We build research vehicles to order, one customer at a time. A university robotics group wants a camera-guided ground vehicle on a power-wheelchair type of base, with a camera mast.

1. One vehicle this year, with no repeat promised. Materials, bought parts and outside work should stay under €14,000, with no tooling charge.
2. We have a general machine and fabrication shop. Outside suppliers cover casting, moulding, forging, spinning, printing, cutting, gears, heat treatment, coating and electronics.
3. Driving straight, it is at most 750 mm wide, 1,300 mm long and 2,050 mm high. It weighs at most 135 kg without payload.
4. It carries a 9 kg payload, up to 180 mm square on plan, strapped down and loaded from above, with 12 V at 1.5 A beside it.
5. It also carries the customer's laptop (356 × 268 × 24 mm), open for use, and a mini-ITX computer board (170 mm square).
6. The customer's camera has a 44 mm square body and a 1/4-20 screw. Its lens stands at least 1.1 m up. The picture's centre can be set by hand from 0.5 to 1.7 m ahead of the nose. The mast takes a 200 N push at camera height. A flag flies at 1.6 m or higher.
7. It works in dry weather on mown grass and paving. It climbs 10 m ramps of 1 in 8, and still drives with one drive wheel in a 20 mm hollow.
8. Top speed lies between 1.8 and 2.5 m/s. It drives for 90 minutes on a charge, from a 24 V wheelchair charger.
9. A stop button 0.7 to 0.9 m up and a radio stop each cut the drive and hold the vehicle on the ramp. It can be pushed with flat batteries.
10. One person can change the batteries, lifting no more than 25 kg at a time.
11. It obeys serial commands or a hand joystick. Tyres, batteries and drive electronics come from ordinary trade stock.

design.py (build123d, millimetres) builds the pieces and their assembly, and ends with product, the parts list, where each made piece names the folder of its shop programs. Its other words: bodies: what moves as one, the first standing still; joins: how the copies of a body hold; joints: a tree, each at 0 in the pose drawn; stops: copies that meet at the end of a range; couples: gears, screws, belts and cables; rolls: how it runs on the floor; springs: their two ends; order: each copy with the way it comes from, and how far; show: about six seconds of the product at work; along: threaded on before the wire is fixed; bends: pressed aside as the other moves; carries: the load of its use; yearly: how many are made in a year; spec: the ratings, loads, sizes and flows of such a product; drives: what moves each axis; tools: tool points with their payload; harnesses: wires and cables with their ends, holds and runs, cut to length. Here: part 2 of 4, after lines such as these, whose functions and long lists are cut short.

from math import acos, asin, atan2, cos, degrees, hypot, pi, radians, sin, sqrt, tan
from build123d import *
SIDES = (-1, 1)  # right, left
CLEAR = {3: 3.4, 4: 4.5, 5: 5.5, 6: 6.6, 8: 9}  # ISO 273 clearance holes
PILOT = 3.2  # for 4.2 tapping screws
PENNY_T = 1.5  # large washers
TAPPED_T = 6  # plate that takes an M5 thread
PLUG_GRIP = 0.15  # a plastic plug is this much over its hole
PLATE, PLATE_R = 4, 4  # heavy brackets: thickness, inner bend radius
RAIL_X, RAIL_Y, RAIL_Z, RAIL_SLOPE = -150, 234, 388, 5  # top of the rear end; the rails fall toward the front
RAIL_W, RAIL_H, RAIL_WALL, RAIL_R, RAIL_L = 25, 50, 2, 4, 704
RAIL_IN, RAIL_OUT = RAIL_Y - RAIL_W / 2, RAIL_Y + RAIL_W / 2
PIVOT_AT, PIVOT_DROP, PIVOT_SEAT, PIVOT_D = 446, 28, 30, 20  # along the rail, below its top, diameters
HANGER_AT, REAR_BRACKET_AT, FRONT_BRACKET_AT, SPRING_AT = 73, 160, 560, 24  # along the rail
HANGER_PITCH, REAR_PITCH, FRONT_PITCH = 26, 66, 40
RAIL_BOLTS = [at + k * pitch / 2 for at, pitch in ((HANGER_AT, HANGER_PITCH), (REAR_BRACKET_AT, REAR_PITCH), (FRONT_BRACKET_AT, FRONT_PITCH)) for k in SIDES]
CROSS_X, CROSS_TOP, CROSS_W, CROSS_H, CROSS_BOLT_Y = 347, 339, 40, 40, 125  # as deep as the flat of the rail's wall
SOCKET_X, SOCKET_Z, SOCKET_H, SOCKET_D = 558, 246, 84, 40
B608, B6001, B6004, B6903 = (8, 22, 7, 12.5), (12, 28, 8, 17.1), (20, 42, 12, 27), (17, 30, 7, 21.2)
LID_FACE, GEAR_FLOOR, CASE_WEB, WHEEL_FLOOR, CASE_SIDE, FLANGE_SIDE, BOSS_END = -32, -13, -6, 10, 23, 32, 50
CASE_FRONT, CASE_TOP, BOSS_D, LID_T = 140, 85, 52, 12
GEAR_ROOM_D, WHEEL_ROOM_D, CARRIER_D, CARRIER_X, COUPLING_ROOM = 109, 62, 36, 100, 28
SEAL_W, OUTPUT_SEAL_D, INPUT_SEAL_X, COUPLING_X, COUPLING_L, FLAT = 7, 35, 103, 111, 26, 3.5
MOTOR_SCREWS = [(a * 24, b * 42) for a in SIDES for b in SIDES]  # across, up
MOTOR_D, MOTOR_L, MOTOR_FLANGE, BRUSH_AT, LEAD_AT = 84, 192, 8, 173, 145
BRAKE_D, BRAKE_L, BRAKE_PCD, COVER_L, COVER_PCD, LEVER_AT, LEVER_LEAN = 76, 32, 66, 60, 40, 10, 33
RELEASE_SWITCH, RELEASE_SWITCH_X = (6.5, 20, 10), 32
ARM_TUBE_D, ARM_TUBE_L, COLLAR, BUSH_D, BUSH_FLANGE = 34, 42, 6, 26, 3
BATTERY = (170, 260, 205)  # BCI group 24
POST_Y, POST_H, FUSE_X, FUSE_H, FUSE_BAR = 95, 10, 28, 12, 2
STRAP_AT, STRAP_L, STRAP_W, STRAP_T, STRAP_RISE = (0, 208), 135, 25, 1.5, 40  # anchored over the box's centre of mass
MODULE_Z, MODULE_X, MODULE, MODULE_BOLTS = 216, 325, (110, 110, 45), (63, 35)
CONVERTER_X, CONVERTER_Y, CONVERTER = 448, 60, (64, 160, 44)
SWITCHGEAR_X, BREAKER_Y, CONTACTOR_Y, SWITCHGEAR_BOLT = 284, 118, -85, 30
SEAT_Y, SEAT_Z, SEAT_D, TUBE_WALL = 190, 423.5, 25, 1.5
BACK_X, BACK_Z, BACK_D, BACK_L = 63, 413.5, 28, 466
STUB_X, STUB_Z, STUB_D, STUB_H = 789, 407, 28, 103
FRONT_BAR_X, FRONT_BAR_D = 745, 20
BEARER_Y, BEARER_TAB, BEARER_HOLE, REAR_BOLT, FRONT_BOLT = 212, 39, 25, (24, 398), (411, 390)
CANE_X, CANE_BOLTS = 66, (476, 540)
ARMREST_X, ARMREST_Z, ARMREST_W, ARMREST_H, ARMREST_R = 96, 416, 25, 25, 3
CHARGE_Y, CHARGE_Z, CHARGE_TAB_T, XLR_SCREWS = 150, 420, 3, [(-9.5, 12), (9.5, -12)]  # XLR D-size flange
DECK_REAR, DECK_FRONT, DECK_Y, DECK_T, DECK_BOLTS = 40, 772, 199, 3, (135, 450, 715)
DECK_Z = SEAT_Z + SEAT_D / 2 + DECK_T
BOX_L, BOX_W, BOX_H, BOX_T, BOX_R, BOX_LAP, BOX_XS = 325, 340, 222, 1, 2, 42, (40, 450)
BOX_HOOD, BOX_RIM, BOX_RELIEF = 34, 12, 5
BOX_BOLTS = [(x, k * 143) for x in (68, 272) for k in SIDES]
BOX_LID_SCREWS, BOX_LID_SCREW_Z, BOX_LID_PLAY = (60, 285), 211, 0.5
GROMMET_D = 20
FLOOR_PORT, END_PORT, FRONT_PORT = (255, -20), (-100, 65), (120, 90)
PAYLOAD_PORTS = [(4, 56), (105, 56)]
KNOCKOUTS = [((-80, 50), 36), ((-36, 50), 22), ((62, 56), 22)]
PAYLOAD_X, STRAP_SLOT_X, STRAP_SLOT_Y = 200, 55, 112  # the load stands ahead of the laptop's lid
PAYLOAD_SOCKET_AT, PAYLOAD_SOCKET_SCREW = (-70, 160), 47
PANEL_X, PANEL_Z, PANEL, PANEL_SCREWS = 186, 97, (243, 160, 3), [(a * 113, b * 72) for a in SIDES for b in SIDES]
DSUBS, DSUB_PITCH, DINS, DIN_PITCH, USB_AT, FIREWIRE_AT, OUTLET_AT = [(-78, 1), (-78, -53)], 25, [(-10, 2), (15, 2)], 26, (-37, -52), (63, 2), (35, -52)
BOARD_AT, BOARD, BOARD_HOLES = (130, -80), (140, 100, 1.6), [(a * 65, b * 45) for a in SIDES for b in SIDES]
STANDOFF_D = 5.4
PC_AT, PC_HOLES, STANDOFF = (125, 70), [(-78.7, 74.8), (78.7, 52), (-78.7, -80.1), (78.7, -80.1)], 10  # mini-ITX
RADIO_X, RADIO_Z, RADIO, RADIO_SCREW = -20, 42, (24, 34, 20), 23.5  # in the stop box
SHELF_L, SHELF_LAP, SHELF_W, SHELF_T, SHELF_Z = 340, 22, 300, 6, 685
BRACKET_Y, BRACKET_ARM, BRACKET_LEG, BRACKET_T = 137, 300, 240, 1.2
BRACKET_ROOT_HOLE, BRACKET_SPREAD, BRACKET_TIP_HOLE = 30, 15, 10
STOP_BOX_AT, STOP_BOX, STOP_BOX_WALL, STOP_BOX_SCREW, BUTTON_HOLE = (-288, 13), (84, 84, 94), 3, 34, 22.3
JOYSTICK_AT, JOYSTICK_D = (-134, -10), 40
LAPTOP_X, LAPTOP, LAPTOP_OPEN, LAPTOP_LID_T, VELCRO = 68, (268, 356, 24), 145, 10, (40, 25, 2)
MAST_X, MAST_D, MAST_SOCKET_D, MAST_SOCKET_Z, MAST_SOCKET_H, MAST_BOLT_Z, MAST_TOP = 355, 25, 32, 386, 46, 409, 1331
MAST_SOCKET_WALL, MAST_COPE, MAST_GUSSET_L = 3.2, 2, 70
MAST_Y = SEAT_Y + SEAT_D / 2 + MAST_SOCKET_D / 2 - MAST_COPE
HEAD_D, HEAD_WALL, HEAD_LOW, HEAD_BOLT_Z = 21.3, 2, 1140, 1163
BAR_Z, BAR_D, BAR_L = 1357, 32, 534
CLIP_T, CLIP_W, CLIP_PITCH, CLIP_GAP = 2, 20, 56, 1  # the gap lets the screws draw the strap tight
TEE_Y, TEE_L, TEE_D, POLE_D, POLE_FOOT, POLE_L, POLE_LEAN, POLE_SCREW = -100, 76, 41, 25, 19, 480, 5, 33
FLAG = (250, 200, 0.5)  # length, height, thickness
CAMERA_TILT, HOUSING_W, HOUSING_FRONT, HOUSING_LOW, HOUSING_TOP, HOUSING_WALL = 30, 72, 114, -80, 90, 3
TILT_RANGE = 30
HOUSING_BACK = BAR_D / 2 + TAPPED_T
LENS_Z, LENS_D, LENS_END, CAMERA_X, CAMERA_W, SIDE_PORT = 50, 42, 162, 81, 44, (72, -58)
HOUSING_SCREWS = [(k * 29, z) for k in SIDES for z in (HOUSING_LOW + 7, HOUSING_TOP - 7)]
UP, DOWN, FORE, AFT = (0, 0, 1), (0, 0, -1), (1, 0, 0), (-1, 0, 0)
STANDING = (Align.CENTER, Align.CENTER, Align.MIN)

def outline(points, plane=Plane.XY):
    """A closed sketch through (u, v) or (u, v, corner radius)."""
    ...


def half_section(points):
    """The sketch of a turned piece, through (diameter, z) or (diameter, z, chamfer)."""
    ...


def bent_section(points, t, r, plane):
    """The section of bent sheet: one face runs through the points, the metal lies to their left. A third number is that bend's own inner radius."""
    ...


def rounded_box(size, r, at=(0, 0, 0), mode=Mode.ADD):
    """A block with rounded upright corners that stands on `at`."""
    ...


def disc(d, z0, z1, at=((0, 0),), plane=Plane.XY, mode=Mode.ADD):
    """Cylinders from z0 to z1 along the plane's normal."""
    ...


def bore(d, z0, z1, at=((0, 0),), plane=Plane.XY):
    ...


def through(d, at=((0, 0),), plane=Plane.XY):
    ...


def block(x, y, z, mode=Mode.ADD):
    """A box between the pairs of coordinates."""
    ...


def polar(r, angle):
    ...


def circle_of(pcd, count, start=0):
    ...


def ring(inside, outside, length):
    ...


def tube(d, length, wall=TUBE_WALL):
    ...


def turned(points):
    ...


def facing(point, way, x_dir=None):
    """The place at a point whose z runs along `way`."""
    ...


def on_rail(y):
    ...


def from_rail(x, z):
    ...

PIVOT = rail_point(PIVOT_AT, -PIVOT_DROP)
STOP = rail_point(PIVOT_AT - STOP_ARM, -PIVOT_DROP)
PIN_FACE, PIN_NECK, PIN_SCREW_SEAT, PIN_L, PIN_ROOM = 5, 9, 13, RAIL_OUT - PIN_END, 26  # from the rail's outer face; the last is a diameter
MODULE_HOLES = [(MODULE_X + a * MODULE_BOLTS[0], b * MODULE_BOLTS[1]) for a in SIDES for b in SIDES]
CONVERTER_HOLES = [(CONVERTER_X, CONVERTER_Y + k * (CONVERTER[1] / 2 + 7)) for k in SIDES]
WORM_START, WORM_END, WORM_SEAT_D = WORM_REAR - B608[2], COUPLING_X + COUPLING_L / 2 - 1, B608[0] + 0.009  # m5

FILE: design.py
def make_motor_stator():
    """Magnet tube, end bells and brush gear. z runs from the flange to the tail; +x is outboard."""
    with BuildPart() as part:
        rounded_box((2 * FLANGE_SIDE, 98, MOTOR_FLANGE), 7)
        disc(MOTOR_D, 0, MOTOR_L)
        with BuildSketch(Plane.XZ):  # seams of the end bells
            with Locations((MOTOR_D / 2, 20), (MOTOR_D / 2, BRUSH_AT - 17)):
                Rectangle(1.6, 1.2)
        revolve(axis=Axis.Z, mode=Mode.SUBTRACT)
        disc(COUPLING_ROOM - 0.04, -2, 0)
        disc(22, -46, 46, [(0, BRUSH_AT)], Plane.YZ)  # brush caps
        for k in SIDES:
            bore(14, k * 44, k * 47, [(0, BRUSH_AT)], Plane.YZ)
        disc(16, -45, 0, [(0, LEAD_AT)], Plane.YZ)  # grommet of the leads
        bore(58, 14, MOTOR_L - 10)
        through(10.1)
        bore(CLEAR[5], 0, MOTOR_FLANGE, MOTOR_SCREWS)
        bore(4, MOTOR_L - 10, MOTOR_L, circle_of(BRAKE_PCD, 3, 90))
    return part.part


def make_motor_armature():
    nose = WORM_END + 2 - CASE_FRONT
    with BuildPart() as part:
        revolve(half_section([(0, nose), (8, nose, 0.5), (8, -3), (10, -3), (10, 14.1), (16, 14.1), (16, 22), (48, 22, 6), (48, 38), (56, 38), (56, 138), (48, 138), (48, 156, 6), (30, 156),
                              (30, MOTOR_L - 10.1), (10, MOTOR_L - 10.1), (10, MOTOR_L + 14, 0.5), (0, MOTOR_L + 14)]), Axis.Z)
        block((FLAT, 10), (-10, 10), (nose, -3), Mode.SUBTRACT)
        block((FLAT + 1, 10), (-10, 10), (MOTOR_L, MOTOR_L + 14), Mode.SUBTRACT)
    return part.part


def make_coupling():
    with BuildPart() as part:
        revolve(half_section([(8, 0), (25, 0, 0.5), (25, 10), (23, 10), (23, 16), (25, 16), (25, COUPLING_L, 0.5), (8, COUPLING_L)]), Axis.Z)
        block((FLAT, 6), (-4, 4), (0, COUPLING_L))
    return part.part


def make_brake_body():
    with BuildPart() as part:
        revolve(half_section([(56, 0), (BRAKE_D, 0), (BRAKE_D, BRAKE_L, 0.5), (22, BRAKE_L), (22, 6), (56, 6)]), Axis.Z)
        through(CLEAR[4], circle_of(BRAKE_PCD, 3, 90))
        bore(4, BRAKE_L - 10, BRAKE_L, circle_of(COVER_PCD, 2))
        bore(6.1, 24, 40, [(0, LEVER_AT)], Plane.YZ)
        rounded_box(RELEASE_SWITCH, 1, (RELEASE_SWITCH_X, 0, BRAKE_L))  # worked by the hand release's shaft
    return part.part


def make_brake_disc():
    with BuildPart() as part:
        revolve(half_section([(10, 0.1), (54, 0.1), (54, 5.9), (18, 5.9), (18, 14), (10, 14)]), Axis.Z)
        block((FLAT + 1, 7), (-4, 4), (0.1, 14))
    return part.part


def make_brake_lever():
    """z runs outboard from the motor's axis."""
    with BuildPart() as part:
        extrude(outline([(-7, -7, 6), (40, -5), (68, -9, 7), (68, 9, 7), (40, 5), (-7, 7, 6)], Plane.XY.offset(MOTOR_D / 2 + 1)), 4, UP)
        disc(6, 24, MOTOR_D / 2 + 1)
    return part.part


# ---------------------------------------------------------------- seat frame and deck

SEAT_FROM, SEAT_TO = BACK_X + 2, STUB_X - 7


def make_seat_tube():
    with BuildPart() as part:
        disc(SEAT_D, SEAT_FROM, SEAT_TO, plane=Plane.YZ)
        through(SEAT_D - 2 * TUBE_WALL, plane=Plane.YZ)
        through(BACK_D, [(BACK_X, BACK_Z - SEAT_Z)], Plane.XZ)  # both ends are coped, and welded shut
        through(STUB_D, [(STUB_X, 0)])
        through(CLEAR[6], [(x, 0) for x in DECK_BOLTS])
    return part.part


def make_back_tube():
    return tube(BACK_D, BACK_L)


FRONT_BAR_HALF = SEAT_Y - 8


def make_front_bar():
    with BuildPart() as part:
        disc(FRONT_BAR_D, -FRONT_BAR_HALF, FRONT_BAR_HALF)
        through(FRONT_BAR_D - 2 * TUBE_WALL)
        through(SEAT_D, [(0, s * SEAT_Y) for s in SIDES], Plane.YZ)
    return part.part


STUB_HOLE_Z = STUB_H - 15


def make_leg_rest_stub():
    with BuildPart() as part:
        add(tube(STUB_D, STUB_H))
        through(CLEAR[6], [(0, STUB_HOLE_Z)], Plane.XZ)
    return part.part


def make_charging_tab():
    """About the charging socket; its outboard end lies on the left stub."""
    with BuildPart() as part:
        extrude(outline([(-19, -20, 5), (SEAT_Y - CHARGE_Y + 3, -20, 3), (SEAT_Y - CHARGE_Y + 3, 20, 3), (-19, 20, 5)]), CHARGE_TAB_T, UP)
        through(24)
        through(3, XLR_SCREWS)  # M3
    return part.part


def make_armrest_socket():
    with BuildPart() as part:
        rounded_box((ARMREST_W, ARMREST_W, ARMREST_H), ARMREST_R)
        rounded_box((ARMREST_W - 2 * TUBE_WALL, ARMREST_W - 2 * TUBE_WALL, ARMREST_H), ARMREST_R - TUBE_WALL, mode=Mode.SUBTRACT)
    return part.part


def make_mast_gusset():
    """It draws the socket's joint out along the seat tube: 200 N at the crossbar put 30 MPa on the seams."""
    top = MAST_SOCKET_H - 2
    with BuildPart() as part:
        extrude(outline([(0, 0), (0, top), (-MAST_GUSSET_L, top, 3), (-MAST_GUSSET_L, top - 14, 3), (-16, 0, 5)]), PLATE / 2, both=True)
        through(6, [(-8, 12)])  # for a cable tie
    return part.part


def make_left_mast_socket():
    """The screw's head passes the rear wall and draws the post against the front one, so that the camera has no play."""
    bolt = [(0, MAST_BOLT_Z - MAST_SOCKET_Z)]
    with BuildPart() as part:
        add(tube(MAST_SOCKET_D, MAST_SOCKET_H, MAST_SOCKET_WALL))
        through(CLEAR[6], bolt, Plane.YZ)
        bore(12, -MAST_SOCKET_D, 0, bolt, Plane.YZ)
        through(SEAT_D, [(SEAT_Y - MAST_Y, SEAT_Z - MAST_SOCKET_Z)], Plane.YZ)  # coped to the seat tube
    return part.part


def make_right_mast_socket():
    with BuildPart() as part:
        mirror(make_left_mast_socket(), Plane.XZ)
    return part.part


def bearer(low, high):
    """A cross plate with a tab at each end. The bolts lie on the y axis, the web toward +x."""
    tip = BEARER_HOLE - BEARER_TAB
    extrude(bent_section([(tip, -BEARER_Y), (BEARER_HOLE, -BEARER_Y), (BEARER_HOLE, BEARER_Y), (tip, BEARER_Y)], PLATE, PLATE_R, Plane.XY.offset(low)), high - low, UP)
    through(CLEAR[8], plane=Plane.XZ)


def make_rear_bearer():
    with BuildPart() as part:
        bearer(-14, 22)
    return part.part


def make_front_bearer():
    seat = SEAT_Z - FRONT_BOLT[1]
    with BuildPart() as part:
        bearer(-14, seat - 9)
        through(SEAT_D, [(s * SEAT_Y, seat) for s in SIDES], Plane.YZ)
    return part.part


def seat_bracket(side_view, pitch, bolt, at):
    """Stands on the rail's top; +y is outboard."""
    inner = BEARER_Y - RAIL_Y
    x, z = from_rail(*bolt)
    extrude(bent_section([(inner, 100), (inner, 0), (RAIL_W / 2 - 1, 0)], PLATE, PLATE_R, Plane.YZ), 100, both=True)
    extrude(outline(side_view, Plane.XZ), 50, both=True, mode=Mode.INTERSECT)
    through(CLEAR[6], [(k * pitch / 2, 0) for k in SIDES])
    through(CLEAR[8], [(x - at, z)], Plane.XZ)


def make_left_rear_bracket():
    with BuildPart() as part:
        seat_bracket([(-48, 0), (46, 0), (46, 14), (32, 28), (28, 52, 5), (8, 52, 8), (-48, 14)], REAR_PITCH, REAR_BOLT, REAR_BRACKET_AT)
    return part.part


def make_right_rear_bracket():
    with BuildPart() as part:
        mirror(make_left_rear_bracket(), Plane.XZ)
    return part.part


def make_left_front_bracket():
    with BuildPart() as part:
        seat_bracket([(-31, 0), (31, 0), (31, 22), (11, 65, 10), (-14, 65, 10), (-31, 22)], FRONT_PITCH, FRONT_BOLT, FRONT_BRACKET_AT)
    return part.part


def make_right_front_bracket():
    with BuildPart() as part:
        mirror(make_left_front_bracket(), Plane.XZ)
    return part.part


def make_cane_bracket():
    foot = BACK_Z + BACK_D / 2
    with BuildPart() as part:
        extrude(outline([(40, foot, 3), (82, foot, 2), (82, SEAT_Z - 8), (118, SEAT_Z - 8, 3), (118, SEAT_Z + 14, 3), (88, SEAT_Z + 24, 8), (CANE_X + 13, 557, 12), (CANE_X - 13, 557, 12)]), PLATE / 2, both=True)
        through(CLEAR[6], [(CANE_X, z) for z in CANE_BOLTS])
        through(4, [(CANE_X + u, z + v) for z in CANE_BOLTS for u, v in circle_of(19, 3, 90)])
    return part.part


def make_deck():
    with BuildPart() as part:
        rounded_box((DECK_FRONT - DECK_REAR, 2 * DECK_Y, DECK_T), 6, ((DECK_FRONT + DECK_REAR) / 2, 0, 0))
        through(CLEAR[6], [(x, s * SEAT_Y) for x in DECK_BOLTS for s in SIDES])
        through(CLEAR[5], [(at + x, y) for at in BOX_XS for x, y in BOX_BOLTS])
        for at in BOX_XS:
            rounded_box((BOX_L - 75, BOX_W - 90, DECK_T), 25, (at + BOX_L / 2, 0, 0), Mode.SUBTRACT)
    return part.part


# ---------------------------------------------------------------- boxes, shelf, stop box

def box_wall(height=BOX_H):
    y, start = BOX_W / 2, BOX_LAP - 12
    extrude(bent_section([(start, -y), (BOX_L, -y), (BOX_L, y), (start, y)], BOX_T, BOX_R, Plane.XY), height, UP)


def make_computer_box_wall():
    with BuildPart() as part:
        box_wall()
        with BuildSketch(Plane.XZ):  # window behind the connector panel
            with Locations((PANEL_X, PANEL_Z - 18)):
                RectangleRounded(PANEL[0] - 36, 100, 5)
        extrude(amount=BOX_W, mode=Mode.SUBTRACT)
        bore(PILOT, 0, BOX_W, [(PANEL_X + x, PANEL_Z + z) for x, z in PANEL_SCREWS], Plane.XZ)
        through(PILOT, [(x, BOX_LID_SCREW_Z) for x in BOX_LID_SCREWS], Plane.XZ)
        through(GROMMET_D, [FRONT_PORT], Plane.YZ)
    return part.part


def make_payload_box_wall():
    y, shoulder = BOX_W / 2, BOX_H - BOX_RELIEF
    with BuildPart() as part:
        box_wall(shoulder)
        extrude(bent_section([(BOX_L, shoulder), (BOX_L, BOX_H), (BOX_L - BOX_RIM, BOX_H)], BOX_T, BOX_R, Plane.XZ), y - BOX_RELIEF, both=True)
        for s in SIDES:  # the rim turns inward, mitred at the corners
            rim = [(s * y, shoulder), (s * y, BOX_H), (s * (y - BOX_RIM), BOX_H)]
            extrude(bent_section(rim[::s], BOX_T, BOX_R, Plane.YZ.offset(BOX_HOOD)), BOX_L - BOX_RELIEF - BOX_HOOD, FORE)
            with Locations(Pos(BOX_L - 10, s * (y - 10), BOX_H) * Rot(0, 0, 45 * s)):
                Box(17, 1.5, 4 * BOX_T, mode=Mode.SUBTRACT)
        with BuildSketch(Plane.YZ.offset(BOX_L)):  # knockouts, each left on two bridges
            for at, d in KNOCKOUTS:
                for start in (15, 195):
                    with BuildLine(mode=Mode.PRIVATE):
                        path = CenterArc(at, d / 2, start, 150)
                    SlotArc(path, 1.2)
        extrude(amount=-BOX_T, mode=Mode.SUBTRACT)
        through(GROMMET_D, PAYLOAD_PORTS, Plane.YZ)
    return part.part


def box_end():
    """A lid slides in under its hood."""
    y, top = BOX_W / 2 + BOX_T, BOX_H + BOX_R + 2 * BOX_T + 0.3
    extrude(bent_section([(BOX_LAP, y), (0, y), (0, -y), (BOX_LAP, -y)], BOX_T, BOX_R, Plane.XY), BOX_H, UP)
    block((17, 25), (-BOX_W, BOX_W), (BOX_H - 26, BOX_H), Mode.SUBTRACT)
    extrude(bent_section([(BOX_HOOD, top), (0, top), (0, BOX_H)], BOX_T, BOX_R, Plane.XZ), y - BOX_RELIEF, both=True)


BRACKET_Z = SHELF_Z - SHELF_T - DECK_Z
BRACKET_TOP_BOLTS = [(s * BRACKET_Y + k * BRACKET_SPREAD, BRACKET_Z - BRACKET_ROOT_HOLE) for s in SIDES for k in SIDES]
BRACKET_FOOT_BOLTS = [(s * BRACKET_Y, BRACKET_Z - BRACKET_LEG + BRACKET_TIP_HOLE) for s in SIDES]
PAYLOAD_SOCKET_BOLTS = [(PAYLOAD_SOCKET_AT[0] + k * PAYLOAD_SOCKET_SCREW, PAYLOAD_SOCKET_AT[1]) for k in SIDES]


def make_computer_box_end():
    with BuildPart() as part:
        box_end()
        through(CLEAR[5], BRACKET_TOP_BOLTS + BRACKET_FOOT_BOLTS, Plane.YZ)
        through(GROMMET_D, [END_PORT], Plane.YZ)
    return part.part


def make_payload_box_end():
    with BuildPart() as part:
        box_end()
        through(CLEAR[5], PAYLOAD_SOCKET_BOLTS, Plane.YZ)
    return part.part


def box_floor():
    y, rear, front, lip, relief = BOX_W / 2 - BOX_T, BOX_T, BOX_L - BOX_T, 18, BOX_RELIEF
    extrude(bent_section([(rear, lip), (rear, 0), (front, 0), (front, lip)], BOX_T, BOX_R, Plane.XZ), y - relief, both=True)
    extrude(bent_section([(-y, lip), (-y, 0), (y, 0), (y, lip)], BOX_T, BOX_R, Plane.YZ.offset(rear + relief)), front - rear - 2 * relief, FORE)
    through(CLEAR[5], BOX_BOLTS)


BOARD_POSTS = [(BOARD_AT[0] + x, BOARD_AT[1] + y) for x, y in BOARD_HOLES]
PC_POSTS = [(PC_AT[0] + x, PC_AT[1] + y) for x, y in PC_HOLES]


def make_computer_box_floor():
    with BuildPart() as part:
        box_floor()
        through(GROMMET_D, [FLOOR_PORT])
        through(STANDOFF_D, BOARD_POSTS + PC_POSTS)  # self-clinching standoffs
        bore(CLEAR[5], 0, 3 * BOX_T, BRACKET_FOOT_BOLTS, Plane.YZ)
    return part.part


def make_payload_box_floor():
    with BuildPart() as part:
        box_floor()
        with BuildSketch():  # a 25 mm strap goes down one slot, under the floor and up the other
            with Locations((PAYLOAD_X, 0)):
                with GridLocations(2 * STRAP_SLOT_X, 2 * STRAP_SLOT_Y, 2, 2):
                    SlotOverall(32, 6)
        extrude(amount=BOX_T, mode=Mode.SUBTRACT)
    return part.part


def make_payload_strap():
    """Drawn tight round the empty floor, through a pair of its slots."""
    half = STRAP_SLOT_Y - STRAP_T / 2
    with BuildPart() as part:
        block((-STRAP_W / 2, STRAP_W / 2), (-half - STRAP_T, half + STRAP_T), (-STRAP_T, BOX_T + STRAP_T))
        block((-STRAP_W, STRAP_W), (-half, half), (0, BOX_T), Mode.SUBTRACT)
        rounded_box((STRAP_W + 7, 40, 10), 3, (0, 0, BOX_T))  # cam buckle
    return part.part


def make_computer_box_lid():
    y, front, top, low = BOX_W / 2 + BOX_LID_PLAY, BOX_L + BOX_LID_PLAY, BOX_H + BOX_R, BOX_H - 20
    with BuildPart() as part:
        extrude(bent_section([(BOX_RELIEF, top), (front, top), (front, low)], BOX_T, BOX_R, Plane.XZ), y - 3, both=True)
        extrude(bent_section([(-y, low), (-y, top), (y, top), (y, low)], BOX_T, BOX_R, Plane.YZ.offset(BOX_LAP + 1)), BOX_L - BOX_LAP - 4, FORE)
        through(5, [(x, BOX_LID_SCREW_Z) for x in BOX_LID_SCREWS], Plane.XZ)
    return part.part


SHELF = Pos(BOX_XS[0], 0, SHELF_Z)  # its upper face, over the box's rear wall
SHELF_BOLTS = [(x, s * y) for x, y in ((-BRACKET_ROOT_HOLE, BRACKET_Y - BRACKET_SPREAD), (BRACKET_TIP_HOLE - BRACKET_ARM, BRACKET_Y)) for s in SIDES]
RADIO_SCREWS = [(RADIO_X, k * RADIO_SCREW) for k in SIDES]
STOP_BOX_SCREWS = [(a * STOP_BOX_SCREW, b * STOP_BOX_SCREW) for a in SIDES for b in SIDES]


def make_shelf():
    """It spans the two brackets: a slap of 200 N on the stop button bends it by 10 MPa, and a press of 45 N by 2 mm."""
    x, y = STOP_BOX_AT
    with BuildPart() as part:
        rounded_box((SHELF_L + SHELF_LAP, SHELF_W, SHELF_T), 6, ((SHELF_LAP - SHELF_L) / 2, 0, -SHELF_T))
        through(6, SHELF_BOLTS)
        through(CLEAR[4], [(x + u, y + v) for u, v in STOP_BOX_SCREWS])
        through(14, [(x, y), (x + RADIO_X, y)])  # for the leads
    return part.part


def make_shelf_bracket():
    """Pressed steel with a hollow rib, about the corner of wall and shelf. 200 N on the stop button put 45 MPa on each."""
    t, arm, leg = BRACKET_T, BRACKET_ARM, BRACKET_LEG
    with BuildPart() as part:
        extrude(outline([(0, -23), (0, 23), (-arm, 10, 8), (-arm, -10, 8)]), t, DOWN)
        extrude(outline([(-23, 0), (23, 0), (10, -leg, 8), (-10, -leg, 8)], Plane.YZ), t, AFT)
        for inset, mode in ((0, Mode.ADD), (t, Mode.SUBTRACT)):
            start, low, deep = 18 + inset, inset - 6, inset - 26
            extrude(outline([(0, 0), (start - arm, 0), (start + 6 - arm, low), (deep, deep, 25 + inset), (low, start + 6 - leg), (0, start - leg)], Plane.XZ), 7 - inset, both=True, mode=mode)
        through(CLEAR[5], [(BRACKET_TIP_HOLE - arm, 0)] + [(-BRACKET_ROOT_HOLE, k * BRACKET_SPREAD) for k in SIDES])
        through(CLEAR[5], [(0, BRACKET_TIP_HOLE - leg)] + [(k * BRACKET_SPREAD, -BRACKET_ROOT_HOLE) for k in SIDES], Plane.YZ)
    return part.part


def make_stop_box():
    """Plastic, high up and clear of the steel boxes: the radio stop's receiver and aerial stand in it."""
    inside = [v - 2 * STOP_BOX_WALL for v in STOP_BOX[:2]]
    with BuildPart() as part:
        rounded_box(STOP_BOX, 5)
        fillet(part.edges().group_by(Axis.Z)[-1], 2)
        rounded_box((*inside, STOP_BOX[2] - STOP_BOX_WALL), 2, mode=Mode.SUBTRACT)
        disc(12, 0, STOP_BOX[2] - 2, STOP_BOX_SCREWS)
        bore(PILOT, 0, 16, STOP_BOX_SCREWS)
        disc(10, RADIO_Z, STOP_BOX[2] - 2, RADIO_SCREWS)
        bore(PILOT, RADIO_Z, RADIO_Z + 14, RADIO_SCREWS)
        through(BUTTON_HOLE)
    return part.part


DIN_SCREWS = [(x, y + k * DIN_PITCH / 2) for x, y in DINS for k in SIDES]


def make_connector_panel():
    with BuildPart() as part:
        rounded_box(PANEL, 3)
        through(CLEAR[4], PANEL_SCREWS)
        for x, y in DSUBS:  # D-sub 9 cut-out
            rounded_box((19, 11, 5), 2, (x, y, -1), Mode.SUBTRACT)
            through(3.2, [(x + k * DSUB_PITCH / 2, y) for k in SIDES])
        through(12.2, DINS)
        through(3.2, DIN_SCREWS)
        for x, y in (USB_AT, FIREWIRE_AT):
            rounded_box((22.2, 12.2, 5), 1, (x, y, -1), Mode.SUBTRACT)
        rounded_box((76.2, 16.2, 5), 1, (*OUTLET_AT, -1), Mode.SUBTRACT)
    return part.part


def make_interface_board():
    with BuildPart() as part:
        Box(*BOARD, align=STANDING)
        through(3.2, BOARD_HOLES)
    return part.part


# ---------------------------------------------------------------- mast and camera housing

MAST_FOOT = MAST_SOCKET_Z
HEAD_TOP = BAR_Z - BAR_D / 2 - TAPPED_T
CLIP_HOLES = [(k * CLIP_PITCH / 2, 0) for k in SIDES]
CLIP_YS = [s * (HOUSING_W - CLIP_W) / 2 for s in SIDES]


def make_mast_post():
    with BuildPart() as part:
        add(tube(MAST_D, MAST_TOP - MAST_FOOT))
        through(CLEAR[6], [(0, z - MAST_FOOT) for z in (MAST_BOLT_Z, HEAD_BOLT_Z)], Plane.YZ)
    return part.part


FOOT_D = MAST_D - 2 * TUBE_WALL - 0.4


def make_post_foot():
    """Fills the post where the screw clamps it."""
    with BuildPart() as part:
        add(post_foot_blank())
        through(CLEAR[6], [(0, MAST_BOLT_Z - MAST_FOOT)], Plane.YZ)
    return part.part


def post_foot_blank():
    return turned([(0, 0), (FOOT_D, 0), (FOOT_D, MAST_SOCKET_H, 1), (0, MAST_SOCKET_H)])


def make_post_head_tube():
    with BuildPart() as part:
        add(tube(HEAD_D, HEAD_TOP - HEAD_LOW, HEAD_WALL))
        through(CLEAR[6], [(0, HEAD_BOLT_Z - HEAD_LOW)], Plane.YZ)
    return part.part


def make_post_head_plate():
    with BuildPart() as part:
        rounded_box((CLIP_PITCH + 18, 30, TAPPED_T), 5)
        through(5, CLIP_HOLES)  # M5
    return part.part


def make_pipe_strap(play=0):
    """About the crossbar's axis, y."""
    r, foot, end = BAR_D / 2 + play, CLIP_GAP - BAR_D / 2, CLIP_PITCH / 2 + 8
    with BuildPart() as part:
        extrude(bent_section([(r, 0), (r, foot), (end, foot)], CLIP_T, CLIP_T, Plane.XZ), CLIP_W / 2, both=True)
        mirror(about=Plane.YZ)
        with BuildSketch(Plane.XZ):
            Circle(r + CLIP_T)
            Circle(r, mode=Mode.SUBTRACT)
            Rectangle(2 * end, end, align=(Align.CENTER, Align.MAX), mode=Mode.SUBTRACT)
        extrude(amount=CLIP_W / 2, both=True)
        through(CLEAR[5], CLIP_HOLES)
    return part.part


def make_camera_strap():
    """A screw head on the crossbar runs in its slot and ends the tilt."""
    half = TILT_RANGE / 2 + degrees(asin(8 / BAR_D))
    with BuildPart() as part:
        add(make_pipe_strap(0.03))  # room for the zinc
        extrude(outline([(0, 0), polar(BAR_D, 90 - half), polar(BAR_D, 90 + half)], Plane.XZ), 4.2, both=True, mode=Mode.SUBTRACT)
    return part.part


TEE_SCREW, TILT_SCREW = 27, CAMERA_TILT + TILT_RANGE / 2


def make_crossbar():
    with BuildPart() as part:
        add(tube(BAR_D, BAR_L))
        bore(PILOT, 0, BAR_D, [(0, BAR_L / 2 + TEE_Y + TEE_SCREW)], Plane.YZ)
        bore(PILOT, 0, BAR_D, [(0, BAR_L / 2 + y) for y in CLIP_YS], Plane(Rot(0, 0, TILT_SCREW + POLE_LEAN) * Plane.YZ.location))
    return part.part


def make_pole():
    with BuildPart() as part:
        add(tube(POLE_D, POLE_L))
        bore(PILOT, -POLE_D, 0, [(0, POLE_SCREW - POLE_FOOT)], Plane.YZ)
    return part.part


def make_camera_housing():
    """A conduit body. x is the line of sight, from the crossbar's axis."""
    length, middle, w = HOUSING_TOP - HOUSING_LOW, (HOUSING_TOP + HOUSING_LOW) / 2, HOUSING_WALL
    with BuildPart() as part:
        with BuildSketch(Plane.YZ.offset(HOUSING_BACK)):
            with Locations((0, middle)):
                RectangleRounded(HOUSING_W, length, 7)
        extrude(amount=HOUSING_FRONT - HOUSING_BACK)
        fillet(part.edges().group_by(Axis.X)[-1], 5)
        disc(54, HOUSING_FRONT - 1, HOUSING_FRONT + 14, [(0, LENS_Z)], Plane.YZ)  # back hub, round the lens
        disc(56, HOUSING_LOW - 38, HOUSING_LOW + 1, [(CAMERA_X - 2, 0)])  # end hub
        disc(14, HOUSING_BACK + 4, HOUSING_BACK + 52, [(0, HOUSING_TOP)], Plane.YZ)  # rib
        with BuildSketch(Plane.YZ.offset(HOUSING_BACK)):
            with Locations((0, middle)):
                RectangleRounded(HOUSING_W - 2 * w, length - 2 * w, 4)
            with Locations(*HOUSING_SCREWS):
                Circle(5.5, mode=Mode.SUBTRACT)
        extrude(amount=HOUSING_FRONT - HOUSING_BACK - w, mode=Mode.SUBTRACT)
        disc(22, LENS_Z + CAMERA_W / 2, HOUSING_TOP - 1, [(CAMERA_X, 0)])  # seat of the camera
        bore(6.6, LENS_Z, HOUSING_TOP, [(CAMERA_X, 0)])  # for its 1/4-20 screw
        bore(LENS_D + 0.8, HOUSING_FRONT - w, LENS_END, [(0, LENS_Z)], Plane.YZ)
        bore(48, HOUSING_LOW - 38, HOUSING_LOW + w, [(CAMERA_X - 2, 0)])
        bore(20, 0, HOUSING_W, [SIDE_PORT], Plane.XZ)
        bore(PILOT, HOUSING_BACK, HOUSING_BACK + 16, HOUSING_SCREWS, Plane.YZ)
    return part.part


def make_camera_cover():
    with BuildPart() as part:
        rounded_box((HOUSING_W, HOUSING_TOP - HOUSING_LOW, TAPPED_T), 7, (0, (HOUSING_TOP + HOUSING_LOW) / 2, 0))
        through(CLEAR[4], HOUSING_SCREWS)
        through(5, [(y, z) for y in CLIP_YS for z, _ in CLIP_HOLES])  # M5
    return part.part


# ---------------------------------------------------------------- bought units

STUD_H, LUG_T = 12, 1  # terminal studs M6, and the room under their nuts for a ring terminal
SWITCHGEAR_H, SWITCHGEAR_STUDS = 34, [(k * 11, 0) for k in SIDES]
MODULE_MOTOR_X, MODULE_BRAKE_X, MODULE_SOCKET_Z, MODULE_SIGNAL_Y, MODULE_INLET = -15, 17, 24, -42, (-20, 0, 55)
MODULE_TABS = (40, 24, 8)  # battery minus twice, charger inhibit
RELAY, RELAY_EAR, RELAY_CONTACT_X, RELAY_COIL_X, RELAY_SOCKET_Z = (44, 44, 26), 2, -12, 12, -18
FUSED_TABS, FUSE_TONGUE, CONVERTER_SOCKET, LAPTOP_SOCKET = [(8, y, 6) for y in (21, 35)], 1.5, (14, 24), (20, 13)


def socket_mouth(at, way, width, height):
    with Locations(facing(at, way)):
        Box(width + 0.4, height + 0.4, 4, mode=Mode.SUBTRACT)


def tab_boss(at):
    with Locations(at):
        Box(4, 10, 8)


def make_battery():
    with BuildPart() as part:
        rounded_box(BATTERY, 8)
        fillet(part.edges().group_by(Axis.Z)[-1], 4)
        posts = [(0, s * POST_Y) for s in SIDES]
        disc(18, BATTERY[2], BATTERY[2] + POST_H, posts)
        disc(6, BATTERY[2], BATTERY[2] + POST_H + STUD_H, posts)
        rounded_box((36, 220, 4), 6, (-52, 0, BATTERY[2]))  # vent cover
    return part.part


def make_battery_fuse():
    """Its bar is bolted on the plus post; the lead starts from its own stud."""
    with BuildPart() as part:
        rounded_box((FUSE_X + 22, 20, FUSE_BAR), 3, (FUSE_X / 2, 0, 0))
        rounded_box((22, 20, FUSE_H), 3, (FUSE_X, 0, 0))
        disc(6, FUSE_H, FUSE_H + STUD_H, [(FUSE_X, 0)])
        through(CLEAR[6])
    return part.part


def make_fuse_block():
    """Its tongue is bolted on the breaker's load stud; the blade fuses pull out to the left."""
    with BuildPart() as part:
        disc(12, 0, FUSE_TONGUE)
        block((-6, 6), (0, 14), (0, FUSE_TONGUE))
        rounded_box((24, 32, 22), 2, (-4, 28, -4))
        through(CLEAR[6])
        for at, z in zip(FUSED_TABS, (0, 9)):
            tab_boss(at)
            block((-13.5, 5.5), (44, 50), (z, z + 5))
    return part.part

def make_terminal_boot():
    """It grips the stud's insulating collar; the lead leaves along +x."""
    with BuildPart() as part:
        disc(19, -3.5, 15)
        fillet(part.edges().group_by(Axis.Z)[-1], 2)
        disc(14, 0, 18, [(0, 3.6)], Plane.YZ)
        bore(11, 0, 18, [(0, 3.6)], Plane.YZ)
        bore(12.3, -3.5, 0)  # 5 % under size
        bore(15, -0.3, 13)
        block((-10, 0), (-6.2, 6.2), (-0.3, FUSE_TONGUE + 0.3), Mode.SUBTRACT)  # slit for a bus bar
    return part.part


def make_brake_relay():
    """It hangs under the module shelf on the module's two front bolts."""
    with BuildPart() as part:
        rounded_box(RELAY, 3, (0, 0, -RELAY[2]))
        rounded_box((16, 2 * MODULE_BOLTS[1] + 16, RELAY_EAR), 5, (0, 0, -RELAY_EAR))
        through(CLEAR[5], [(0, s * MODULE_BOLTS[1]) for s in SIDES])
        for x, s in ((RELAY_CONTACT_X, -1), (RELAY_CONTACT_X, 1), (RELAY_COIL_X, -1)):
            socket_mouth((x, s * RELAY[1] / 2, RELAY_SOCKET_Z), (0, s, 0), 6.9, 6.9)  # Micro-Fit
    return part.part


def make_charging_socket():
    with BuildPart() as part:
        rounded_box((26, 31, 2), 3.5)
        disc(23.6, -19, 3)
        through(CLEAR[3], XLR_SCREWS)
        add(Pos(0, 0, -11) * ring(16, 19.4, 14), mode=Mode.SUBTRACT)
        bore(2.6, -11, 3, [(-4, 1), (4, 1), (0, -4)])
    return part.part


def make_power_module():
    with BuildPart() as part:
        rounded_box(MODULE, 6)
        fillet(part.edges().group_by(Axis.Z)[-1], 3)
        rounded_box((2 * MODULE_BOLTS[0] + 16, MODULE[1] - 20, 4), 5)
        through(CLEAR[5], [(x - MODULE_X, y) for x, y in MODULE_HOLES])
        for s in SIDES:
            socket_mouth((MODULE_MOTOR_X, s * MODULE[1] / 2, MODULE_SOCKET_Z), (0, s, 0), 15.8, 7.9)  # Powerpole
            socket_mouth((MODULE_BRAKE_X, s * MODULE[1] / 2, MODULE_SOCKET_Z), (0, s, 0), 6.9, 6.9)  # Micro-Fit
        socket_mouth((MODULE[0] / 2, MODULE_SIGNAL_Y, MODULE_SOCKET_Z), FORE, 6.9, 6.9)
        for y in MODULE_TABS:
            tab_boss((MODULE[0] / 2, y, MODULE_SOCKET_Z))
        rounded_box((30, 44, 21), 3, (MODULE_INLET[0] - 15, 0, MODULE[2]))
        socket_mouth(MODULE_INLET, FORE, 35.5, 16)  # SB50
    return part.part


def switchgear_fittings():
    rounded_box((2 * SWITCHGEAR_BOLT + 14, 30, 4), 6)
    through(CLEAR[5], [(k * SWITCHGEAR_BOLT, 0) for k in SIDES])
    disc(13, SWITCHGEAR_H - 4, SWITCHGEAR_H, SWITCHGEAR_STUDS)
    disc(6, SWITCHGEAR_H, SWITCHGEAR_H + STUD_H, SWITCHGEAR_STUDS)


def make_breaker():
    with BuildPart() as part:
        rounded_box((44, 46, SWITCHGEAR_H - 4), 3)
        switchgear_fittings()
        rounded_box((20, 36, 7), 5, (8, 36, 13))  # lever for on, off and reset, toward the gap over the left rail
    return part.part


def make_contactor():
    with BuildPart() as part:
        disc(46, 0, SWITCHGEAR_H - 4)
        switchgear_fittings()
        block((-9, 9), (-27, 0), (8, 22))  # coil socket
    return part.part


def make_converter():
    with BuildPart() as part:
        rounded_box(CONVERTER, 3)
        rounded_box((30, CONVERTER[1] + 28, 4), 4)
        for k in range(-3, 4):  # cooling ribs
            block((8 * k - 2, 8 * k + 2), (-100, 100), (CONVERTER[2] - 5, CONVERTER[2]), Mode.SUBTRACT)
        for s in SIDES:  # Mini-Fit
            socket_mouth((s * CONVERTER_SOCKET[0], CONVERTER[1] / 2, CONVERTER_SOCKET[1]), (0, 1, 0), 9.6, 9.6)
        through(CLEAR[5], [(0, y - CONVERTER_Y) for _, y in CONVERTER_HOLES])
    return part.part


PC_HEADER_H = 12
PC_HEADERS = {"video": (-72, -68), "com2": (-50, -68), "usb": (-30, -68), "keys": (-10, -68), "mouse": (10, -68), "1394": (34, -68), "com1": (58, -68), "power": (72, -30), "lan": (72, 20)}


def make_motherboard():
    with BuildPart() as part:
        Box(170, 170, 1.6, align=STANDING)
        through(4, PC_HOLES)
        block((-40, 30), (-10, 50), (1.6, 34))  # heat sink
        for k in range(8):
            block((-36 + 8 * k, -31 + 8 * k), (-10, 50), (8, 34), Mode.SUBTRACT)
        block((-65, 68), (66, 70), (1.6, 32))  # memory
        for x, y in PC_HEADERS.values():
            block((x - 8, x + 8), (y - 7, y + 7), (1.6, PC_HEADER_H))
        disc(8, 1.6, 14, [(-60, -30 + 12 * k) for k in range(6)])
    return part.part


def make_stop_receiver():
    with BuildPart() as part:
        rounded_box(RADIO, 3, (RADIO_X, 0, -RADIO[2]))
        rounded_box((12, 2 * RADIO_SCREW + 11, 2), 3, (RADIO_X, 0, -2))
        through(CLEAR[4], RADIO_SCREWS)
        disc(6, 0, 45, [(RADIO_X - 6, 0)])  # helical aerial
    return part.part


def make_camera():
    with BuildPart() as part:
        rounded_box((50, CAMERA_W, CAMERA_W), 3, (CAMERA_X, 0, LENS_Z - CAMERA_W / 2))
        disc(LENS_D, CAMERA_X + 25, LENS_END, [(0, LENS_Z)], Plane.YZ)
        bore(LENS_D - 6, LENS_END - 7, LENS_END, [(0, LENS_Z)], Plane.YZ)
        bore(6.35, LENS_Z + CAMERA_W / 2 - 9, LENS_Z + CAMERA_W / 2, [(CAMERA_X, 0)])  # 1/4-20 UNC
    return part.part


LAPTOP_HINGE = (LAPTOP[0] - 7, LAPTOP[2] + 7)  # x, z


def make_laptop_base():
    depth, width, height = LAPTOP
    with BuildPart() as part:
        rounded_box(LAPTOP, 10, (depth / 2, 0, 0))
        fillet(part.edges().group_by(Axis.Z)[0], 4)
        rounded_box((46, 72, 2), 3, (56, 10, height - 1), Mode.SUBTRACT)  # touch pad
        rounded_box((14, 72, 2), 3, (22, 10, height - 1), Mode.SUBTRACT)
        block((105, 223), (-144, 144), (height - 3, height), Mode.SUBTRACT)
        with Locations((164, 0, height - 3)):
            with GridLocations(19, 19, 6, 15):
                Box(16, 16, 2.6, align=STANDING)  # keys
        block((60, 190), (-width / 2, 0.8 - width / 2), (6, 19), Mode.SUBTRACT)  # drive bay
        block((0, 2), (-14, 14), (12, 19), Mode.SUBTRACT)  # latch
        block((12, 15), (-width / 2, 4 - width / 2), (8, 15), Mode.SUBTRACT)  # lock slot
        socket_mouth((depth, *LAPTOP_SOCKET), FORE, 13.5, 13)  # RJ45
        for s in SIDES:
            block((LAPTOP_HINGE[0] - 5, LAPTOP_HINGE[0] + 5), (s * 120, s * 145), (height, LAPTOP_HINGE[1]))
            disc(12, s * 120, s * 145, [LAPTOP_HINGE], Plane.XZ)
        through(5, [LAPTOP_HINGE], Plane.XZ)
    return part.part


def make_laptop_lid():
    """Drawn shut, about its hinge."""
    half = LAPTOP_LID_T / 2
    with BuildPart() as part:
        rounded_box((LAPTOP_HINGE[0] + 3, LAPTOP[1], LAPTOP_LID_T), 8, ((3 - LAPTOP_HINGE[0]) / 2, 0, -half))
        fillet(part.edges().group_by(Axis.Z)[-1], 4)
        block((-247, -35), (-166, 166), (-half, 1.5 - half), Mode.SUBTRACT)
        for s in SIDES:
            block((-9, 5), (s * 119.9, s * 145.1), (-half, half), Mode.SUBTRACT)
            disc(5, s * 115, s * 150, plane=Plane.XZ)
    return part.part


def make_laptop_screen():
    with BuildPart() as part:
        block((-246, -36), (-165, 165), (0.5 - LAPTOP_LID_T / 2, 1.5 - LAPTOP_LID_T / 2))
    return part.part


def make_velcro_pad():
    with BuildPart() as part:
        Box(*VELCRO, align=STANDING)
    return part.part


def make_joystick():
    return turned([(0, 0), (JOYSTICK_D, 0, 3), (JOYSTICK_D, 48, 2), (32, 48), (36, 54), (26, 60), (29, 65), (18, 72), (20, 76), (8, 84), (6, 84), (6, 100), (0, 100)])


def make_stop_button_body():
    with BuildPart() as part:
        revolve(half_section([(0, -14), (22, -14), (22, 0), (42, 0), (42, 21, 1), (37, 21), (37, 7), (0, 7)]), Axis.Z)
        block((-8, 8), (-6, 6), (-42, -14))  # contact block
    return part.part


def make_stop_button_head():
    return turned([(0, 12), (36.9, 12), (36.9, 24, 2), (0, 24)])


def make_stop_button_nut():
    return ring(22, 29, 6)


def make_pole_tee():
    """About the crossbar's axis, y."""
    with BuildPart() as part:
        disc(TEE_D, -TEE_L / 2, TEE_L / 2, plane=Plane.XZ)
        disc(POLE_D + 8, 0, POLE_FOOT + 25)
        through(BAR_D + 0.2, plane=Plane.XZ)
        bore(POLE_D + 0.2, POLE_FOOT, 60)
        bore(POLE_D - 4, 0, POLE_FOOT)
        bore(CLEAR[4], -TEE_D, 0, [(TEE_SCREW, 0), (0, POLE_SCREW)], Plane.YZ)
    return part.part


def make_flag():
    """About the pole's axis; it flies rearward from its sleeve."""
    length, height, t = FLAG
    with BuildPart() as part:
        disc(POLE_D + 2 * t, 0, height)
        block((-POLE_D / 2 - length, 0), (-t / 2, t / 2), (0, height))
        through(POLE_D)
    return part.part


def make_dsub_socket():
    """Panel sockets: the panel's outer face lies on z = 0."""
    with BuildPart() as part:
        rounded_box((31, 12.5, 6), 1, (0, 0, -PANEL[2] - 6))
        extrude(outline([(-7, -4, 2), (7, -4, 2), (8.4, 4, 2), (-8.4, 4, 2)], Plane.XY.offset(-PANEL[2])), 7, UP)
        through(3, [(k * DSUB_PITCH / 2, 0) for k in SIDES])
        bore(1.2, 0, 5, [(2.77 * k / 2, 1.4 * (-1) ** k) for k in range(-4, 5)])
    return part.part


def make_din_socket():
    with BuildPart() as part:
        revolve(half_section([(0, -16), (12, -16), (12, 1.5, 0.5), (9.6, 1.5), (9.6, -5), (0, -5)]), Axis.Z)
        rounded_box((14, DIN_PITCH + 7, 4), 4, (0, 0, -PANEL[2] - 4))
        through(3, [(0, k * DIN_PITCH / 2) for k in SIDES])
    return part.part


def snap_in_socket(width, height, proud):
    rounded_box((width, height, 20), 1, (0, 0, -20))
    rounded_box((width + 4, height + 4, proud), 1)
    for s in SIDES:
        extrude(outline([(s * (width / 2 - 1), -PANEL[2]), (s * (width / 2 + 0.6), -PANEL[2]), (s * (width / 2 - 1), -14)], Plane.XZ), 3, both=True)


def make_data_socket():
    with BuildPart() as part:
        snap_in_socket(22, 12, 1.5)
        block((-6.3, 6.3), (-2.6, 2.6), (-9, 2), Mode.SUBTRACT)
    return part.part


def make_power_outlet():
    with BuildPart() as part:
        snap_in_socket(76, 16, 18)
        block((-2, 2), (-12, 12), (4, 18), Mode.SUBTRACT)
        for s in SIDES:
            block((s * 12, s * 28), (-4.2, 4.2), (16, 18), Mode.SUBTRACT)
    return part.part


def make_payload_socket():
    with BuildPart() as part:
        rounded_box((44, 80, 24), 3)
        rounded_box((16, 2 * PAYLOAD_SOCKET_SCREW + 14, 3), 4)
        through(CLEAR[5], [(0, k * PAYLOAD_SOCKET_SCREW) for k in SIDES])
        for k in range(-1, 2):
            block((-8, 8), (24 * k - 4, 24 * k + 4), (16, 24), Mode.SUBTRACT)
    return part.part


def grommet(wall):
    return turned([(15, 2, 0.4), (24, 2, 0.8), (24, 0), (GROMMET_D, 0), (GROMMET_D, -wall), (22.4, -wall), (22.4, -wall - 2, 1.2), (15, -wall - 2, 0.4)])


def plug(hole, head, thick, depth):
    return turned([(hole - 3, -depth), (hole + PLUG_GRIP, -depth, 0.5), (hole + PLUG_GRIP, 0), (head, 0), (head, thick, thick / 2), (0, thick), (0, 0), (hole - 3, 0)])


def make_pivot_plug():
    return plug(PIN_ROOM, 32, 2.5, PIN_FACE - 0.5)


def make_socket_cap():
    return plug(B6903[1] + 2, SOCKET_D - 2, 3, 12)


def make_tube_plug():
    return plug(STUB_D - 2 * TUBE_WALL, STUB_D, 3, 10)


def make_pole_plug():
    return plug(POLE_D - 2 * TUBE_WALL, POLE_D, 3, 10)


def make_rail_plug():
    inside = [size - 2 * RAIL_WALL + PLUG_GRIP for size in (RAIL_H, RAIL_W)]
    with BuildPart() as part:
        rounded_box((RAIL_H, RAIL_W, 6), RAIL_R)
        fillet(part.edges().group_by(Axis.Z)[-1], 3)
        rounded_box((*inside, 14), RAIL_R - RAIL_WALL, (0, 0, -14))
        rounded_box((inside[0] - 3.2, inside[1] - 3.2, 15), 1, (0, 0, -14), Mode.SUBTRACT)
    return part.part


# ---------------------------------------------------------------- standard parts

def inner_ring(bearing):
    d, _, width, outside = bearing
    return turned([(d, 0, 0.3), (outside, 0), (outside, width), (d, width, 0.3)])


def outer_ring(bearing):
    _, outside, width, inside = bearing
    return turned([(inside + 0.1, 0), (outside, 0, 0.3), (outside, width, 0.3), (inside + 0.1, width)])


def make_o_ring():
    with BuildPart() as part:
        Torus(17, 1)
    return part.part


def make_pivot_bush():  # ISO 2795, s7 outside
    return turned([(PIVOT_D, -13, 0.4), (BUSH_D + 0.045, -13, 0.4), (BUSH_D + 0.045, 0), (32, 0), (32, BUSH_FLANGE, 0.4), (PIVOT_D, BUSH_FLANGE, 0.4)])


def shaft_seal(d, outside):
    """The air side lies on z = 0."""
    return turned([(d + 3, 0), (outside + 0.2, 0, 0.5), (outside + 0.2, SEAL_W, 0.5), (outside - 4, SEAL_W), (outside - 4, 2), (d + 4.5, 2), (d + 4.5, 6.5), (d + 3, 6.5), (d, 5.2), (d, 4.8), (d + 3, 2)])


def parallel_key(key):
    with BuildPart() as part:
        with BuildSketch():
            SlotOverall(key[1], key[0])
        extrude(amount=key[0])
    return part.part


def hexagon(flats, height, z=0, mode=Mode.ADD):
    with BuildSketch(Plane.XY.offset(z)) as sketch:
        RegularPolygon(flats / 2, 6, major_radius=False)
    extrude(sketch.sketch, height, mode=mode)


def shank(d, length):
    return [(0, -length), (d, -length, min(0.12 * d, 0.6)), (d, 0)]


def cap_screw(d, length):
    head, key = {4: (7, 3), 5: (8.5, 4), 6: (10, 5), 8: (13, 6)}[d]
    with BuildPart() as part:
        revolve(half_section([*shank(d, length), (head, 0), (head, d, 0.08 * d), (0, d)]), Axis.Z)
        hexagon(key, d, 0.45 * d, Mode.SUBTRACT)
    return part.part


def button_screw(d, length):
    head, height, key = {3: (5.7, 1.65, 2), 5: (9.5, 2.75, 3), 6: (10.5, 3.3, 4), 6.35: (11.1, 3.4, 4)}[d]
    with BuildPart() as part:
        revolve(half_section([*shank(d, length), (head, 0), (head, 0.15 * height), (0.85 * head, 0.55 * height), (0.5 * head, height), (0, height)]), Axis.Z)
        hexagon(key, height, 0.4 * height, Mode.SUBTRACT)
    return part.part


def tapping_screw(length):
    with BuildPart() as part:
        revolve(half_section([(0, -length), (0.8, -length), (4.2, 3.4 - length), (4.2, 0), (8, 0), (8, 2), (5.2, 3.5), (0, 3.5)]), Axis.Z)
        block((-2.2, 2.2), (-0.5, 0.5), (1.6, 4), Mode.SUBTRACT)
        block((-0.5, 0.5), (-2.2, 2.2), (1.6, 4), Mode.SUBTRACT)
    return part.part


FLATS = {5: 8, 6: 10, 8: 13, 12: 18}


def hex_bolt(d, length):
    with BuildPart() as part:
        revolve(half_section([*shank(d, length), (0, 0)]), Axis.Z)
        hexagon(FLATS[d], {6: 4, 8: 5.3}[d])
    return part.part


def lock_nut(d):
    body, height = {5: (4.7, 6.2), 6: (5.2, 7), 8: (6.8, 9.2), 12: (10.8, 14.4)}[d]
    with BuildPart() as part:
        hexagon(FLATS[d], body)
        revolve(half_section([(0, body), (0.94 * FLATS[d], body), (0.8 * FLATS[d], height), (0, height)]), Axis.Z)
        through(d)
    return part.part


WELD_NUT_H = 6.5


def make_weld_nut():  # DIN 929 M8
    with BuildPart() as part:
        hexagon(14, WELD_NUT_H)
        through(8)
    return part.part


# ---------------------------------------------------------------- where each copy sits, in the order of assembly

PLACES, BODIES, JOINS, JOINTS, STOPS, COUPLES, DRIVES, SPRINGS, ROLLING = {}, {"frame": []}, [], [], [], [], [], [], []
BENDS, ORDER = [], []
BENCHES = [ORDER]


def put(piece, places, way=None, travel=60, body="frame", **more):
    """Adds copies of a piece as one step; gives the copy's name, or their names for a list of places."""
    many = isinstance(places, list)
    names = []
    for place in places if many else [places]:
        PLACES.setdefault(piece, []).append(place)
        names.append(f"{piece}-{len(PLACES[piece])}")
    BODIES.setdefault(body, []).extend(names)
    if way == "along with the last":
        BENCHES[-1][-1]["put"] += names
    else:
        BENCHES[-1].append({"put": list(names), **({"from": list(way), "travel": travel} if way else {}), **more})
    return names if many else names[0]


def also(piece, place, body="frame"):
    return put(piece, place, "along with the last", body=body)


def axis_of(place):
    return [round(v, 6) for v in place.z_axis.direction]


def fasten(piece, places, body="frame"):
    """Screws, nuts, washers and plugs come in along their own axes. Screws in tapped holes get medium thread locker."""
    length = float(piece.rpartition("x")[2]) if piece[-1].isdigit() and "x" in piece.split()[-1] else 25
    return [name for way in dict.fromkeys(tuple(axis_of(p)) for p in places) for name in put(piece, [p for p in places if tuple(axis_of(p)) == way], way, length + 3, body)]


def bolt(screw, places, grip, body="frame", nut_from=None, washer=None):
    """Screws with lock nuts; nut_from: the moves that bring a nut and its washer to the screw's end inside a box."""
    fasten(screw, places, body)
    nut = "Lock nut " + screw.split()[-1].partition("x")[0]
    for piece, depth in [(washer, grip), (nut, grip + PENNY_T)] if washer else [(nut, grip)]:
        seats = [p * Pos(0, 0, -depth) * FLIP for p in places]
        if nut_from is None:
            fasten(piece, seats, body)
        for seat in seats if nut_from else []:
            put(piece, seat, body=body, path=[[13 * v for v in axis_of(seat)], *nut_from])


def spots(place, points, z=0):
    return [place * Pos(u, v, z) for u, v in points]


def begin(group):
    BENCHES[-1].append({"group": group, "steps": []})
    BENCHES.append(BENCHES[-1][-1]["steps"])


def bring(way=None, travel=60, **more):
    BENCHES.pop()
    BENCHES[-1].append({"put": ["@" + BENCHES[-1][-1]["group"]], **({"from": list(way), "travel": travel} if way else {}), **more})


def join(how, names, *others):
    JOINS.extend([name, other, how] for name in ([names] if isinstance(names, str) else names) for other in others)


def bearing(size, place, way, travel, outer_body, inner_body):
    """Gives the outer and the inner ring. The ring that turns against the load is pressed; the other slides into its seat."""
    return put(f"Bearing {size} outer ring", place, way, travel, outer_body), also(f"Bearing {size} inner ring", place, inner_body)


def hinge(name, on, moves, at, axis, **more):
    JOINTS.append({"name": name, "type": "hinge", "on": on, "moves": moves, "at": list(at), "axis": list(axis), **more})


ACROSS, FLIP = (0, 1, 0), Rot(180, 0, 0)
SIDE_NAME = {-1: "right", 1: "left"}


def weld_frame():  # MIG fillets; those of sleeves, bosses and pins on the rails' faces are dressed flush
    cross = put("Cross member", Pos(CROSS_X, 0, CROSS_TOP - CROSS_H / 2))
    for s in SIDES:
        out, inward = (0, s, 0), (0, -s, 0)
        rail = put("Side rail", on_rail(s * RAIL_Y), out)
        socket = put("Caster socket", Pos(SOCKET_X, s * RAIL_Y, SOCKET_Z), FORE)
        join("weld", put("Socket gusset", facing((0, s * RAIL_Y, 0), (0, -1, 0)), out, 30), rail, socket)
        join("weld", [cross, socket, put("Pivot boss", facing((PIVOT[0], s * RAIL_OUT, PIVOT[1]), inward), inward, 30),
                      put("Stop pin", facing((STOP[0], s * RAIL_IN, STOP[1]), inward), inward, 30)], rail)
        join("weld", put("Rail sleeve", spots(on_rail(s * RAIL_Y), [(x, 0) for x in RAIL_BOLTS], -RAIL_H), axis_of(on_rail(0))), rail)
    join("weld", put("Cross sleeve", [Pos(CROSS_X, s * CROSS_BOLT_Y, CROSS_TOP - CROSS_H) for s in SIDES], UP), cross)


def key_place(shaft, key, d):
    return shaft * facing((d / 2 - key[3], 0, key[2]), FORE, UP)
